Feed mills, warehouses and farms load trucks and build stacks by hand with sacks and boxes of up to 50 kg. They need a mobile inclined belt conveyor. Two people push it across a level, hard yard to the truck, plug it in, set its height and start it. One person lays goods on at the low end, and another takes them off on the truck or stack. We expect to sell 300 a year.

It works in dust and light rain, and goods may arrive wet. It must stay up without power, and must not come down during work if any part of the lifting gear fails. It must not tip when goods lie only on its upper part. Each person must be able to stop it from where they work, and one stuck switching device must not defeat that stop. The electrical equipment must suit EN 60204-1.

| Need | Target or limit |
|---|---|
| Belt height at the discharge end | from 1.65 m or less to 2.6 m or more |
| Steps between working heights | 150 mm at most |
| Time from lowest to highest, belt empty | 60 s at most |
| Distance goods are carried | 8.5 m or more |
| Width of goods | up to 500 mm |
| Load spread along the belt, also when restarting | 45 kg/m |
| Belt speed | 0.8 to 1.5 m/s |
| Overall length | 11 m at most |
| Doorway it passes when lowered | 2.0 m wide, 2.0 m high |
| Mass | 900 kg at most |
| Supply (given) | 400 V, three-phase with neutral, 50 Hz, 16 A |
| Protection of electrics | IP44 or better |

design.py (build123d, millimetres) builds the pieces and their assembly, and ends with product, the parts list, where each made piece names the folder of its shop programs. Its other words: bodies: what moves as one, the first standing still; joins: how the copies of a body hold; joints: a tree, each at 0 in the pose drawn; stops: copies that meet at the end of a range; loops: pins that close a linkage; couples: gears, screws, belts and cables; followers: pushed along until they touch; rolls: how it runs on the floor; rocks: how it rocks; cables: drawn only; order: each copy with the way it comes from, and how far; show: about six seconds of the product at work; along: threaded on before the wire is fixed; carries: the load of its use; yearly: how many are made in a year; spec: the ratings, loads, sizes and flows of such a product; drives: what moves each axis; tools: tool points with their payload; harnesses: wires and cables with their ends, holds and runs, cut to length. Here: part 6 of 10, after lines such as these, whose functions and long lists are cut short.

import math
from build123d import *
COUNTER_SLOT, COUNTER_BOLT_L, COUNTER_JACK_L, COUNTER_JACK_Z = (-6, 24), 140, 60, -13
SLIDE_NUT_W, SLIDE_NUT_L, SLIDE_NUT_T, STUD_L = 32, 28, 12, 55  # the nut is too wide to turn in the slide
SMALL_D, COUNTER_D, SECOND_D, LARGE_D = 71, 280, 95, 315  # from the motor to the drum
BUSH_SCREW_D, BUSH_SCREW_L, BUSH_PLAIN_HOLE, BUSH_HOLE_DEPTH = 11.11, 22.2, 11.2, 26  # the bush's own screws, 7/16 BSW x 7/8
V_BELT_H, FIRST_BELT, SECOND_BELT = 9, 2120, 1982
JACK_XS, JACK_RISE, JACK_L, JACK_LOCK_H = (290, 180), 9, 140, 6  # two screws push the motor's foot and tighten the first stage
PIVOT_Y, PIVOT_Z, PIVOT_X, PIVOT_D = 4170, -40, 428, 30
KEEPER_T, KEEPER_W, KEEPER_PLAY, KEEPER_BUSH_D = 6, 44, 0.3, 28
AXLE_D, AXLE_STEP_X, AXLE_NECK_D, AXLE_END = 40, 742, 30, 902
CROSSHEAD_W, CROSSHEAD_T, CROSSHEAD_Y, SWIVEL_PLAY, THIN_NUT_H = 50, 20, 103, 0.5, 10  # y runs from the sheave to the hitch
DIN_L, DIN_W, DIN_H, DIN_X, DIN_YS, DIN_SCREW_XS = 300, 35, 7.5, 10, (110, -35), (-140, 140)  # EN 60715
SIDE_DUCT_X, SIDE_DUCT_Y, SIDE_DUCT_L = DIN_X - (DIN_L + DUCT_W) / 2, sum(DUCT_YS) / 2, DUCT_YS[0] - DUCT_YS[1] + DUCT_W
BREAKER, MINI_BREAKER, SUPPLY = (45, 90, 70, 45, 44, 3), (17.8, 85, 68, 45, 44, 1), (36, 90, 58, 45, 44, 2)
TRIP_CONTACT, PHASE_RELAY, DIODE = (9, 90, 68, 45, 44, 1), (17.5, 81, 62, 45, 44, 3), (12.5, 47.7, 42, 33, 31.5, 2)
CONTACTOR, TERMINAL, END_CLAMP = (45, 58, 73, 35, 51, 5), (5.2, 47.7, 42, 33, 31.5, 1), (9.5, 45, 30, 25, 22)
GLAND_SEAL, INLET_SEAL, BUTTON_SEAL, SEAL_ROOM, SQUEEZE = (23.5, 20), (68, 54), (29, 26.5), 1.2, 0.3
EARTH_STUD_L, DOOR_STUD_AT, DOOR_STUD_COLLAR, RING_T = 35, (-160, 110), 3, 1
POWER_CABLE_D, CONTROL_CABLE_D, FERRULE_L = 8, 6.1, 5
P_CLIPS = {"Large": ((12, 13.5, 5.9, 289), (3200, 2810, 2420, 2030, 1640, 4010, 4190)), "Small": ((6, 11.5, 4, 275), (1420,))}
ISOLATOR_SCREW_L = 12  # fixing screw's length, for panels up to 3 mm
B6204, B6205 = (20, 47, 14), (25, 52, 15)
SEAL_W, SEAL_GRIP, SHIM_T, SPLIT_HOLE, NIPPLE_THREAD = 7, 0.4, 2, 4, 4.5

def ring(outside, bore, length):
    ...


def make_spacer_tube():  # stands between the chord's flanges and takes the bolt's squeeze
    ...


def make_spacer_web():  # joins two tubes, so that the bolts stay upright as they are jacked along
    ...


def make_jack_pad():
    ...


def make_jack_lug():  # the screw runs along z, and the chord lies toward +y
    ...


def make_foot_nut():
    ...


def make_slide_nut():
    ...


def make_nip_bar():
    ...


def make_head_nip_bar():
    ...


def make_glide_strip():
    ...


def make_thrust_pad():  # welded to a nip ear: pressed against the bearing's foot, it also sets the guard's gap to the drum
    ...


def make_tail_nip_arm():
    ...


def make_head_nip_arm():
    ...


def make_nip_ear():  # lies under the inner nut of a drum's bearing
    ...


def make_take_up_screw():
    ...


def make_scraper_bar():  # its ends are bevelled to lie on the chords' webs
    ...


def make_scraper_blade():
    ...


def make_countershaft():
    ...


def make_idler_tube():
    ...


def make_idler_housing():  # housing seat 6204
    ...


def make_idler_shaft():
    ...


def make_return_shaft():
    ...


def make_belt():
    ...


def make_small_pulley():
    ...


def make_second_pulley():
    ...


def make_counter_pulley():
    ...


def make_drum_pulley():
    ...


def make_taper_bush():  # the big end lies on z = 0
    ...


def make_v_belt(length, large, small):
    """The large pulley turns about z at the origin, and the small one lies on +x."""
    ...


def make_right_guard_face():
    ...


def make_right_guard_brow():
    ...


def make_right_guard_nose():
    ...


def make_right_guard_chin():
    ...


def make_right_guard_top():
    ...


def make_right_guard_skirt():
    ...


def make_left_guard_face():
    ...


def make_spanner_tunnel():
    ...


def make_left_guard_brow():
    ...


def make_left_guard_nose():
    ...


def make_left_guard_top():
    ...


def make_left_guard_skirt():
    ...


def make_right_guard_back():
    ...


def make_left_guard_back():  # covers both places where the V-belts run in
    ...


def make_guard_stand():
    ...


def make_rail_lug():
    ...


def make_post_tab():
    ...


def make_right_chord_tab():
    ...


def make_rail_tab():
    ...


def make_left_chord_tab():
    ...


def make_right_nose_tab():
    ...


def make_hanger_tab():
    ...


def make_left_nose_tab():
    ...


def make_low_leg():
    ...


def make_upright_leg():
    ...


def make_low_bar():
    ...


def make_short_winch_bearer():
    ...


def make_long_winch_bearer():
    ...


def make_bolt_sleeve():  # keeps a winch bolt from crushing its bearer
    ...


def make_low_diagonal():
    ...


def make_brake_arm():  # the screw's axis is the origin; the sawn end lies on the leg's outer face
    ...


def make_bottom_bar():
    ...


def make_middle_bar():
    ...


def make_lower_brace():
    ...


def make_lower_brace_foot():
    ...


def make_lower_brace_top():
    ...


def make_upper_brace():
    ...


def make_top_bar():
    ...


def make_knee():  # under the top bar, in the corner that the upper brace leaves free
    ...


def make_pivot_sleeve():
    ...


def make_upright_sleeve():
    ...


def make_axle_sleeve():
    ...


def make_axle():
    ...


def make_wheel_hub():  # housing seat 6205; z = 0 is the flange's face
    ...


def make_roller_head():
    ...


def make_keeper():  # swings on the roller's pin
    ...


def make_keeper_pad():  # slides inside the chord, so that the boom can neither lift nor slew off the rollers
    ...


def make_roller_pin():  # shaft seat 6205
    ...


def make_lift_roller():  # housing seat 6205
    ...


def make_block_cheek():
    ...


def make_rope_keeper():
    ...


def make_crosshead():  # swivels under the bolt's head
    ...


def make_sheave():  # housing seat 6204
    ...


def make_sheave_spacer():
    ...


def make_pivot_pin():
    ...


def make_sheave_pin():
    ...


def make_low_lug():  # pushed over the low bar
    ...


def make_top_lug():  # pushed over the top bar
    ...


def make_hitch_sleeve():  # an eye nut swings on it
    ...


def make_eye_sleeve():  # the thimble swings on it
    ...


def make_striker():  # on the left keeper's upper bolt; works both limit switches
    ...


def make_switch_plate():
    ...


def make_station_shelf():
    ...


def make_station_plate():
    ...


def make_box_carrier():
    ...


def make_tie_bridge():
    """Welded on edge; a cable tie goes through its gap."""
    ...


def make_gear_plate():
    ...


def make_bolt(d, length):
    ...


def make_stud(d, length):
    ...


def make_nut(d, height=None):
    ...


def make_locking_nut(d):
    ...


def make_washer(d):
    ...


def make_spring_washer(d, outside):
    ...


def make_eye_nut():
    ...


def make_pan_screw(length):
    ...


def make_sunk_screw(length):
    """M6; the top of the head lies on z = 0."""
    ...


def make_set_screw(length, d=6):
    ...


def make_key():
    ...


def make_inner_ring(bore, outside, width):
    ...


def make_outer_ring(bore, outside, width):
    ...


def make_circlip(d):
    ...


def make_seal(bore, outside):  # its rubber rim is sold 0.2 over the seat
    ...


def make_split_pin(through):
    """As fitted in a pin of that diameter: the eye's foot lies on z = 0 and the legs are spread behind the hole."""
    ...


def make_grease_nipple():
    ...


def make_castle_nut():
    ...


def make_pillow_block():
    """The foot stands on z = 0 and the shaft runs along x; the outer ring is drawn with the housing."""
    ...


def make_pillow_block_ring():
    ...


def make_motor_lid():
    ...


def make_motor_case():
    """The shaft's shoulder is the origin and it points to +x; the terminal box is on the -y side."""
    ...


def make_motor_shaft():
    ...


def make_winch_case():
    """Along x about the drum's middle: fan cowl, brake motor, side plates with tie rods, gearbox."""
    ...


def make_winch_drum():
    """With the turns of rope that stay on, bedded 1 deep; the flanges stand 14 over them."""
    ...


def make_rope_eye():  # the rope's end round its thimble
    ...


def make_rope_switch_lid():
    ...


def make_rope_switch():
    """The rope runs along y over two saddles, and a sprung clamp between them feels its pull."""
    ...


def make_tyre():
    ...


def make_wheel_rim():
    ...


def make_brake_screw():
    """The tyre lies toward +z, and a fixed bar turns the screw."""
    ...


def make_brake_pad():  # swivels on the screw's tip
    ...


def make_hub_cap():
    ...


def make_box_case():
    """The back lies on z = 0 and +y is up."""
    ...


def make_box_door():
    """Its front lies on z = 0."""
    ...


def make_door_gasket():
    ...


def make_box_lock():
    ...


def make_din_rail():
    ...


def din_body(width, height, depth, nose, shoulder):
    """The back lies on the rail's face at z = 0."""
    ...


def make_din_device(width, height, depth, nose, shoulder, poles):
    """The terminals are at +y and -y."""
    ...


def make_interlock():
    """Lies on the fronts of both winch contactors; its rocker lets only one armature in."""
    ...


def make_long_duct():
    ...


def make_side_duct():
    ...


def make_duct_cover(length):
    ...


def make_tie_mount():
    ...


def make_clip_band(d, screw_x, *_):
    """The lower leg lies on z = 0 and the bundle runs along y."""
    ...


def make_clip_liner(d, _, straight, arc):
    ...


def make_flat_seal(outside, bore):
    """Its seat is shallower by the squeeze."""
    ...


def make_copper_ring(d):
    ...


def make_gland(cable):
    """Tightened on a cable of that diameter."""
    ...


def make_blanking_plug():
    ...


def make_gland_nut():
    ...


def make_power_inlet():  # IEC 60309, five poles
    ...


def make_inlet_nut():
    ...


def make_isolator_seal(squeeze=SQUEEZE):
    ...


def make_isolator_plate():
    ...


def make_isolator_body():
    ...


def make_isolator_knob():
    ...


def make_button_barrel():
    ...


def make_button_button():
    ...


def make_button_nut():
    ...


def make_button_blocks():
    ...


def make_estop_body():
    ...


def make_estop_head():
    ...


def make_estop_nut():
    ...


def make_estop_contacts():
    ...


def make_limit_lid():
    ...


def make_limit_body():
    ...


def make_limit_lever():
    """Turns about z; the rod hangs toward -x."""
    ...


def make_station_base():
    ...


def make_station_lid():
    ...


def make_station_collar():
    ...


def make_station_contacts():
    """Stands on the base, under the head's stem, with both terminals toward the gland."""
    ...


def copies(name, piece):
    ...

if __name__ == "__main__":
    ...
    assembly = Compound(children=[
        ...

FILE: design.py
        *copies("Pillow block", make_pillow_block()),  # Pillow block
        *copies("Pillow block ring", make_pillow_block_ring()),  # Pillow block ring
        *copies("Block grub screw", make_set_screw(6)),  # Block grub screw
        *copies("Slide nut", make_slide_nut()),  # Slide nut
        *copies("Block stud", make_stud(12, STUD_L)),  # Block stud
        *copies("Spacer tube", make_spacer_tube()),  # Spacer tube
        *copies("Spacer web", make_spacer_web()),  # Spacer web
        *copies("Jack pad", make_jack_pad()),  # Jack pad
        *copies("Foot nut", make_foot_nut()),  # Foot nut
        *copies("Block bolt", make_bolt(12, COUNTER_BOLT_L)),  # Block bolt
        *copies("Block washer", make_washer(12)),  # Block washer
        *copies("Block spring washer", make_spring_washer(12, 18)),  # Block spring washer
        *copies("Block nut", make_nut(12)),  # Block nut
        *copies("Nip bar", make_nip_bar()),  # Nip bar
        *copies("Head nip bar", make_head_nip_bar()),  # Head nip bar
        *copies("Tail nip arm", make_tail_nip_arm()),  # Tail nip arm
        *copies("Head nip arm", make_head_nip_arm()),  # Head nip arm
        *copies("Nip ear", make_nip_ear()),  # Nip ear
        *copies("Thrust pad", make_thrust_pad()),  # Thrust pad
        *copies("Glide strip", make_glide_strip()),  # Glide strip
        *copies("Glide screw", make_sunk_screw(25)),  # Glide screw
        *copies("Glide nut", make_locking_nut(6)),  # Glide nut
        *copies("Take up nut", make_nut(20)),  # Take up nut
        *copies("Take up screw", make_take_up_screw()),  # Take up screw
        *copies("Belt", make_belt()),  # Belt
        *copies("Scraper bar", make_scraper_bar()),  # Scraper bar
        *copies("Scraper blade", make_scraper_blade()),  # Scraper blade
        *copies("Scraper washer", make_washer(8)),  # Scraper washer
        *copies("Scraper bolt", make_bolt(8, 25)),  # Scraper bolt
        *copies("Scraper nut", make_locking_nut(8)),  # Scraper nut
        *copies("Idler tube", make_idler_tube()),  # Idler tube
        *copies("Idler housing", make_idler_housing()),  # Idler housing
        *copies("Idler shaft", make_idler_shaft()),  # Idler shaft
        *copies("Return shaft", make_return_shaft()),  # Return shaft
        *copies("Return bolt", make_bolt(10, 20)),  # Return bolt
        *copies("Idler inner ring", make_inner_ring(*B6204)),  # Idler inner ring
        *copies("Idler outer ring", make_outer_ring(*B6204)),  # Idler outer ring
        *copies("Idler circlip", make_circlip(20)),  # Idler circlip
        *copies("Idler seal", make_seal(*B6204[:2])),  # Idler seal
        *copies("Motor case", make_motor_case()),  # Motor case
        *copies("Motor shaft", make_motor_shaft()),  # Motor shaft
        *copies("Motor washer", make_washer(10)),  # Motor washer
        *copies("Motor bolt", make_bolt(10, 35)),  # Motor bolt
        *copies("Motor nut", make_locking_nut(10)),  # Motor nut
        *copies("Jack nut", make_nut(12)),  # Jack nut
        *copies("Jack lock nut", make_nut(12, JACK_LOCK_H)),  # Jack lock nut
        *copies("Jack screw", make_bolt(12, JACK_L)),  # Jack screw
        *copies("Countershaft", make_countershaft()),  # Countershaft
        *copies("Jack lug", make_jack_lug()),  # Jack lug
        *copies("Counter lock nut", make_nut(10, 5)),  # Counter lock nut
        *copies("Counter jack screw", make_bolt(10, COUNTER_JACK_L)),  # Counter jack screw
        *copies("Small pulley", make_small_pulley()),  # Small pulley
        *copies("Second pulley", make_second_pulley()),  # Second pulley
        *copies("Counter pulley", make_counter_pulley()),  # Counter pulley
        *copies("Drum pulley", make_drum_pulley()),  # Drum pulley
        *copies("Taper bush", make_taper_bush()),  # Taper bush
        *copies("Bush screw", make_set_screw(BUSH_SCREW_L, BUSH_SCREW_D)),  # Bush screw
        *copies("Key", make_key()),  # Key
        *copies("Long set screw", make_set_screw(12)),  # Long set screw
        *copies("Short set screw", make_set_screw(6)),  # Short set screw
        *copies("First V belt", make_v_belt(FIRST_BELT, COUNTER_D, SMALL_D)),  # First V belt
        *copies("Second V belt", make_v_belt(SECOND_BELT, LARGE_D, SECOND_D)),  # Second V belt
        *copies("Right guard face", make_right_guard_face()),  # Right guard face
        *copies("Right guard brow", make_right_guard_brow()),  # Right guard brow
        *copies("Right guard nose", make_right_guard_nose()),  # Right guard nose
        *copies("Right guard chin", make_right_guard_chin()),  # Right guard chin
        *copies("Right guard top", make_right_guard_top()),  # Right guard top
        *copies("Right guard skirt", make_right_guard_skirt()),  # Right guard skirt
        *copies("Right guard back", make_right_guard_back()),  # Right guard back
        *copies("Left guard face", make_left_guard_face()),  # Left guard face
        *copies("Left guard brow", make_left_guard_brow()),  # Left guard brow
        *copies("Left guard nose", make_left_guard_nose()),  # Left guard nose
        *copies("Left guard top", make_left_guard_top()),  # Left guard top
        *copies("Left guard skirt", make_left_guard_skirt()),  # Left guard skirt
        *copies("Left guard back", make_left_guard_back()),  # Left guard back
        *copies("Spanner tunnel", make_spanner_tunnel()),  # Spanner tunnel
        *copies("Guard stand", make_guard_stand()),  # Guard stand
        *copies("Rail lug", make_rail_lug()),  # Rail lug
        *copies("Back bolt", make_bolt(6, 10)),  # Back bolt
        *copies("Post tab", make_post_tab()),  # Post tab
        *copies("Right chord tab", make_right_chord_tab()),  # Right chord tab
        *copies("Rail tab", make_rail_tab()),  # Rail tab
        *copies("Left chord tab", make_left_chord_tab()),  # Left chord tab
        *copies("Right nose tab", make_right_nose_tab()),  # Right nose tab
        *copies("Hanger tab", make_hanger_tab()),  # Hanger tab
        *copies("Left nose tab", make_left_nose_tab()),  # Left nose tab
        *copies("Guard nut", make_nut(6)),  # Guard nut
        *copies("Guard bolt", make_bolt(6, 12)),  # Guard bolt
        *copies("Low leg", make_low_leg()),  # Low leg
        *copies("Low bar", make_low_bar()),  # Low bar
        *copies("Short winch bearer", make_short_winch_bearer()),  # Short winch bearer
        *copies("Long winch bearer", make_long_winch_bearer()),  # Long winch bearer
        *copies("Low diagonal", make_low_diagonal()),  # Low diagonal
        *copies("Pivot sleeve", make_pivot_sleeve()),  # Pivot sleeve
        *copies("Axle sleeve", make_axle_sleeve()),  # Axle sleeve
        *copies("Brake arm", make_brake_arm()),  # Brake arm
        *copies("Brake screw", make_brake_screw()),  # Brake screw
        *copies("Brake pad", make_brake_pad()),  # Brake pad
        *copies("Pivot pin", make_pivot_pin()),  # Pivot pin
        *copies("Axle", make_axle()),  # Axle
        *copies("Axle bolt", make_bolt(10, 65)),  # Axle bolt
        *copies("Axle nut", make_locking_nut(10)),  # Axle nut
        *copies("Wheel hub", make_wheel_hub()),  # Wheel hub
        *copies("Hub inner ring", make_inner_ring(*B6205)),  # Hub inner ring
        *copies("Hub outer ring", make_outer_ring(*B6205)),  # Hub outer ring
        *copies("Hub seal", make_seal(AXLE_NECK_D, B6205[1])),  # Hub seal
        *copies("Hub washer", ring(32, 20.2, 3)),  # Hub washer
        *copies("Castle nut", make_castle_nut()),  # Castle nut
        *copies("Hub cap", make_hub_cap()),  # Hub cap
        *copies("Wheel rim", make_wheel_rim()),  # Wheel rim
        *copies("Tyre", make_tyre()),  # Tyre
        *copies("Wheel bolt", make_bolt(12, 20)),  # Wheel bolt
        *copies("Upright leg", make_upright_leg()),  # Upright leg
        *copies("Bottom bar", make_bottom_bar()),  # Bottom bar
        *copies("Middle bar", make_middle_bar()),  # Middle bar
        *copies("Lower brace", make_lower_brace()),  # Lower brace
        *copies("Lower brace foot", make_lower_brace_foot()),  # Lower brace foot
        *copies("Lower brace top", make_lower_brace_top()),  # Lower brace top
        *copies("Upper brace", make_upper_brace()),  # Upper brace
        *copies("Top bar", make_top_bar()),  # Top bar
        *copies("Knee", make_knee()),  # Knee
        *copies("Upright sleeve", make_upright_sleeve()),  # Upright sleeve
        *copies("Grease nipple", make_grease_nipple()),  # Grease nipple
        *copies("Roller head", make_roller_head()),  # Roller head
        *copies("Keeper", make_keeper()),  # Keeper
        *copies("Keeper bush", ring(KEEPER_BUSH_D, B6205[0] + 0.05, KEEPER_T)),  # Keeper bush
        *copies("Keeper pad", make_keeper_pad()),  # Keeper pad
        *copies("Keeper bolt", make_bolt(8, 25)),  # Keeper bolt
        *copies("Striker", make_striker()),  # Striker
        *copies("Striker bolt", make_bolt(8, 60)),  # Striker bolt
        *copies("Roller pin", make_roller_pin()),  # Roller pin
        *copies("Lift roller", make_lift_roller()),  # Lift roller
        *copies("Roller inner ring", make_inner_ring(*B6205)),  # Roller inner ring
        *copies("Roller outer ring", make_outer_ring(*B6205)),  # Roller outer ring
        *copies("Roller circlip", make_circlip(25)),  # Roller circlip
        *copies("Crosshead", make_crosshead()),  # Crosshead
        *copies("Block cheek", make_block_cheek()),  # Block cheek
        *copies("Rope keeper", make_rope_keeper()),  # Rope keeper
        *copies("Sheave", make_sheave()),  # Sheave
        *copies("Sheave inner ring", make_inner_ring(*B6204)),  # Sheave inner ring
        *copies("Sheave outer ring", make_outer_ring(*B6204)),  # Sheave outer ring
        *copies("Sheave shim", ring(28, 20.1, SHIM_T)),  # Sheave shim
        *copies("Sheave spacer", make_sheave_spacer()),  # Sheave spacer
        *copies("Sheave pin", make_sheave_pin()),  # Sheave pin
        *copies("Pivot split pin", make_split_pin(PIVOT_D)),  # Pivot split pin
        *copies("Sheave split pin", make_split_pin(B6204[0])),  # Sheave split pin
        *copies("Axle split pin", make_split_pin(28)),  # Axle split pin
        *copies("Winch case", make_winch_case()),  # Winch case
        *copies("Winch drum", make_winch_drum()),  # Winch drum
        *copies("Bolt sleeve", make_bolt_sleeve()),  # Bolt sleeve
        *copies("Winch bolt", make_bolt(10, 60)),  # Winch bolt
        *copies("Winch nut", make_locking_nut(10)),  # Winch nut
        *copies("Low lug", make_low_lug()),  # Low lug
        *copies("Top lug", make_top_lug()),  # Top lug
        *copies("Hitch sleeve", make_hitch_sleeve()),  # Hitch sleeve
        *copies("Eye sleeve", make_eye_sleeve()),  # Eye sleeve
        *copies("Hitch bolt", make_bolt(16, 60)),  # Hitch bolt
        *copies("Hitch nut", make_locking_nut(16)),  # Hitch nut
        *copies("Eye nut", make_eye_nut()),  # Eye nut
        *copies("Swivel nut", make_nut(20, THIN_NUT_H)),  # Swivel nut
        *copies("Swivel bolt", make_bolt(20, 45)),  # Swivel bolt
        *copies("Rope eye", make_rope_eye()),  # Rope eye
        *copies("Rope switch", make_rope_switch()),  # Rope switch
        *copies("Rope switch lid", make_rope_switch_lid()),  # Rope switch lid
        *copies("Box carrier", make_box_carrier()),  # Box carrier
        *copies("Box case", make_box_case()),  # Box case
        *copies("Box door", make_box_door()),  # Box door
        *copies("Door gasket", make_door_gasket()),  # Door gasket
        *copies("Box lock", make_box_lock()),  # Box lock
        *copies("Box bolt ring", make_copper_ring(8)),  # Box bolt ring
        *copies("Box bolt", make_bolt(8, 25)),  # Box bolt
        *copies("Box nut", make_locking_nut(8)),  # Box nut
        *copies("Gear plate", make_gear_plate()),  # Gear plate
        *copies("Gear plate bolt", make_bolt(6, 10)),  # Gear plate bolt
        *copies("DIN rail", make_din_rail()),  # DIN rail
        *copies("Rail screw", make_pan_screw(6)),  # Rail screw
        *copies("Long duct", make_long_duct()),  # Long duct
        *copies("Long duct cover", make_duct_cover(DIN_L)),  # Long duct cover
        *copies("Side duct", make_side_duct()),  # Side duct
        *copies("Side duct cover", make_duct_cover(SIDE_DUCT_L)),  # Side duct cover
        *copies("Winch contactor", make_din_device(*CONTACTOR)),  # Winch contactor
        *copies("Belt contactor", make_din_device(*CONTACTOR)),  # Belt contactor
        *copies("Winch breaker", make_din_device(*BREAKER)),  # Winch breaker
        *copies("Belt breaker", make_din_device(*BREAKER)),  # Belt breaker
        *copies("Trip contact", make_din_device(*TRIP_CONTACT)),  # Trip contact
        *copies("Control breaker", make_din_device(*MINI_BREAKER)),  # Control breaker
        *copies("Power supply", make_din_device(*SUPPLY)),  # Power supply
        *copies("Phase relay", make_din_device(*PHASE_RELAY)),  # Phase relay
        *copies("Main contactor", make_din_device(*CONTACTOR)),  # Main contactor
        *copies("Diode module", make_din_device(*DIODE)),  # Diode module
        *copies("Terminal", make_din_device(*TERMINAL)),  # Terminal
        *copies("Earth terminal", make_din_device(*TERMINAL)),  # Earth terminal
        *copies("End clamp", din_body(*END_CLAMP)),  # End clamp
        *copies("Interlock", make_interlock()),  # Interlock
        *copies("Isolator plate", make_isolator_plate()),  # Isolator plate
        *copies("Isolator body", make_isolator_body()),  # Isolator body
        *copies("Isolator seal", make_isolator_seal()),  # Isolator seal
        *copies("Isolator knob", make_isolator_knob()),  # Isolator knob
        *copies("Isolator screw", make_pan_screw(ISOLATOR_SCREW_L)),  # Isolator screw
        *copies("Button barrel", make_button_barrel()),  # Button barrel
        *copies("Button nut", make_button_nut()),  # Button nut
        *copies("Button blocks", make_button_blocks()),  # Button blocks
        *copies("Start button", make_button_button()),  # Start button
        *copies("Stop button", make_button_button()),  # Stop button
        *copies("Up button", make_button_button()),  # Up button
        *copies("Down button", make_button_button()),  # Down button
        *copies("Estop body", make_estop_body()),  # Estop body
        *copies("Estop head", make_estop_head()),  # Estop head
        *copies("Estop nut", make_estop_nut()),  # Estop nut
        *copies("Estop contacts", make_estop_contacts()),  # Estop contacts
        *copies("Button seal", make_flat_seal(*BUTTON_SEAL)),  # Button seal
        *copies("Station shelf", make_station_shelf()),  # Station shelf
        *copies("Station plate", make_station_plate()),  # Station plate
        *copies("Station base", make_station_base()),  # Station base
        *copies("Station contacts", make_station_contacts()),  # Station contacts
        *copies("Station lid", make_station_lid()),  # Station lid
        *copies("Station collar", make_station_collar()),  # Station collar
        *copies("Station head", make_estop_head()),  # Station head
        *copies("Station screw", make_pan_screw(8)),  # Station screw
        *copies("Switch plate", make_switch_plate()),  # Switch plate
        *copies("Limit switch", make_limit_body()),  # Limit switch
        *copies("Limit lid", make_limit_lid()),  # Limit lid
        *copies("Limit lid screw", make_pan_screw(10)),  # Limit lid screw
        *copies("Limit lever", make_limit_lever()),  # Limit lever
        *copies("Limit screw", make_pan_screw(35)),  # Limit screw
        *copies("Power gland", make_gland(POWER_CABLE_D)),  # Power gland
        *copies("Control gland", make_gland(CONTROL_CABLE_D)),  # Control gland
        *copies("Gland seal", make_flat_seal(*GLAND_SEAL)),  # Gland seal
        *copies("Gland nut", make_gland_nut()),  # Gland nut
        *copies("Motor lid", make_motor_lid()),  # Motor lid
        *copies("Winch lid", make_motor_lid()),  # Winch lid
        *copies("Blanking plug", make_blanking_plug()),  # Blanking plug
        *copies("Power inlet", make_power_inlet()),  # Power inlet
        *copies("Inlet seal", make_flat_seal(*INLET_SEAL)),  # Inlet seal
        *copies("Inlet nut", make_inlet_nut()),  # Inlet nut
        *copies("Earth stud", make_stud(6, EARTH_STUD_L)),  # Earth stud
        *copies("Earth stud ring", make_copper_ring(6)),  # Earth stud ring
        *copies("Earth washer", make_spring_washer(6, 9.9)),  # Earth washer
        *copies("Earth nut", make_nut(6)),  # Earth nut
        *copies("Earth bolt", make_bolt(6, 20)),  # Earth bolt
        *copies("Large clip band", make_clip_band(*P_CLIPS["Large"][0])),  # Large clip band
        *copies("Large clip liner", make_clip_liner(*P_CLIPS["Large"][0])),  # Large clip liner
        *copies("Small clip band", make_clip_band(*P_CLIPS["Small"][0])),  # Small clip band
        *copies("Small clip liner", make_clip_liner(*P_CLIPS["Small"][0])),  # Small clip liner
        *copies("Clip bolt", make_bolt(5, 16)),  # Clip bolt
        *copies("Clip nut", make_locking_nut(5)),  # Clip nut
        *copies("Tie bridge", make_tie_bridge()),  # Tie bridge
        *copies("Tie mount", make_tie_mount()),  # Tie mount
    ])
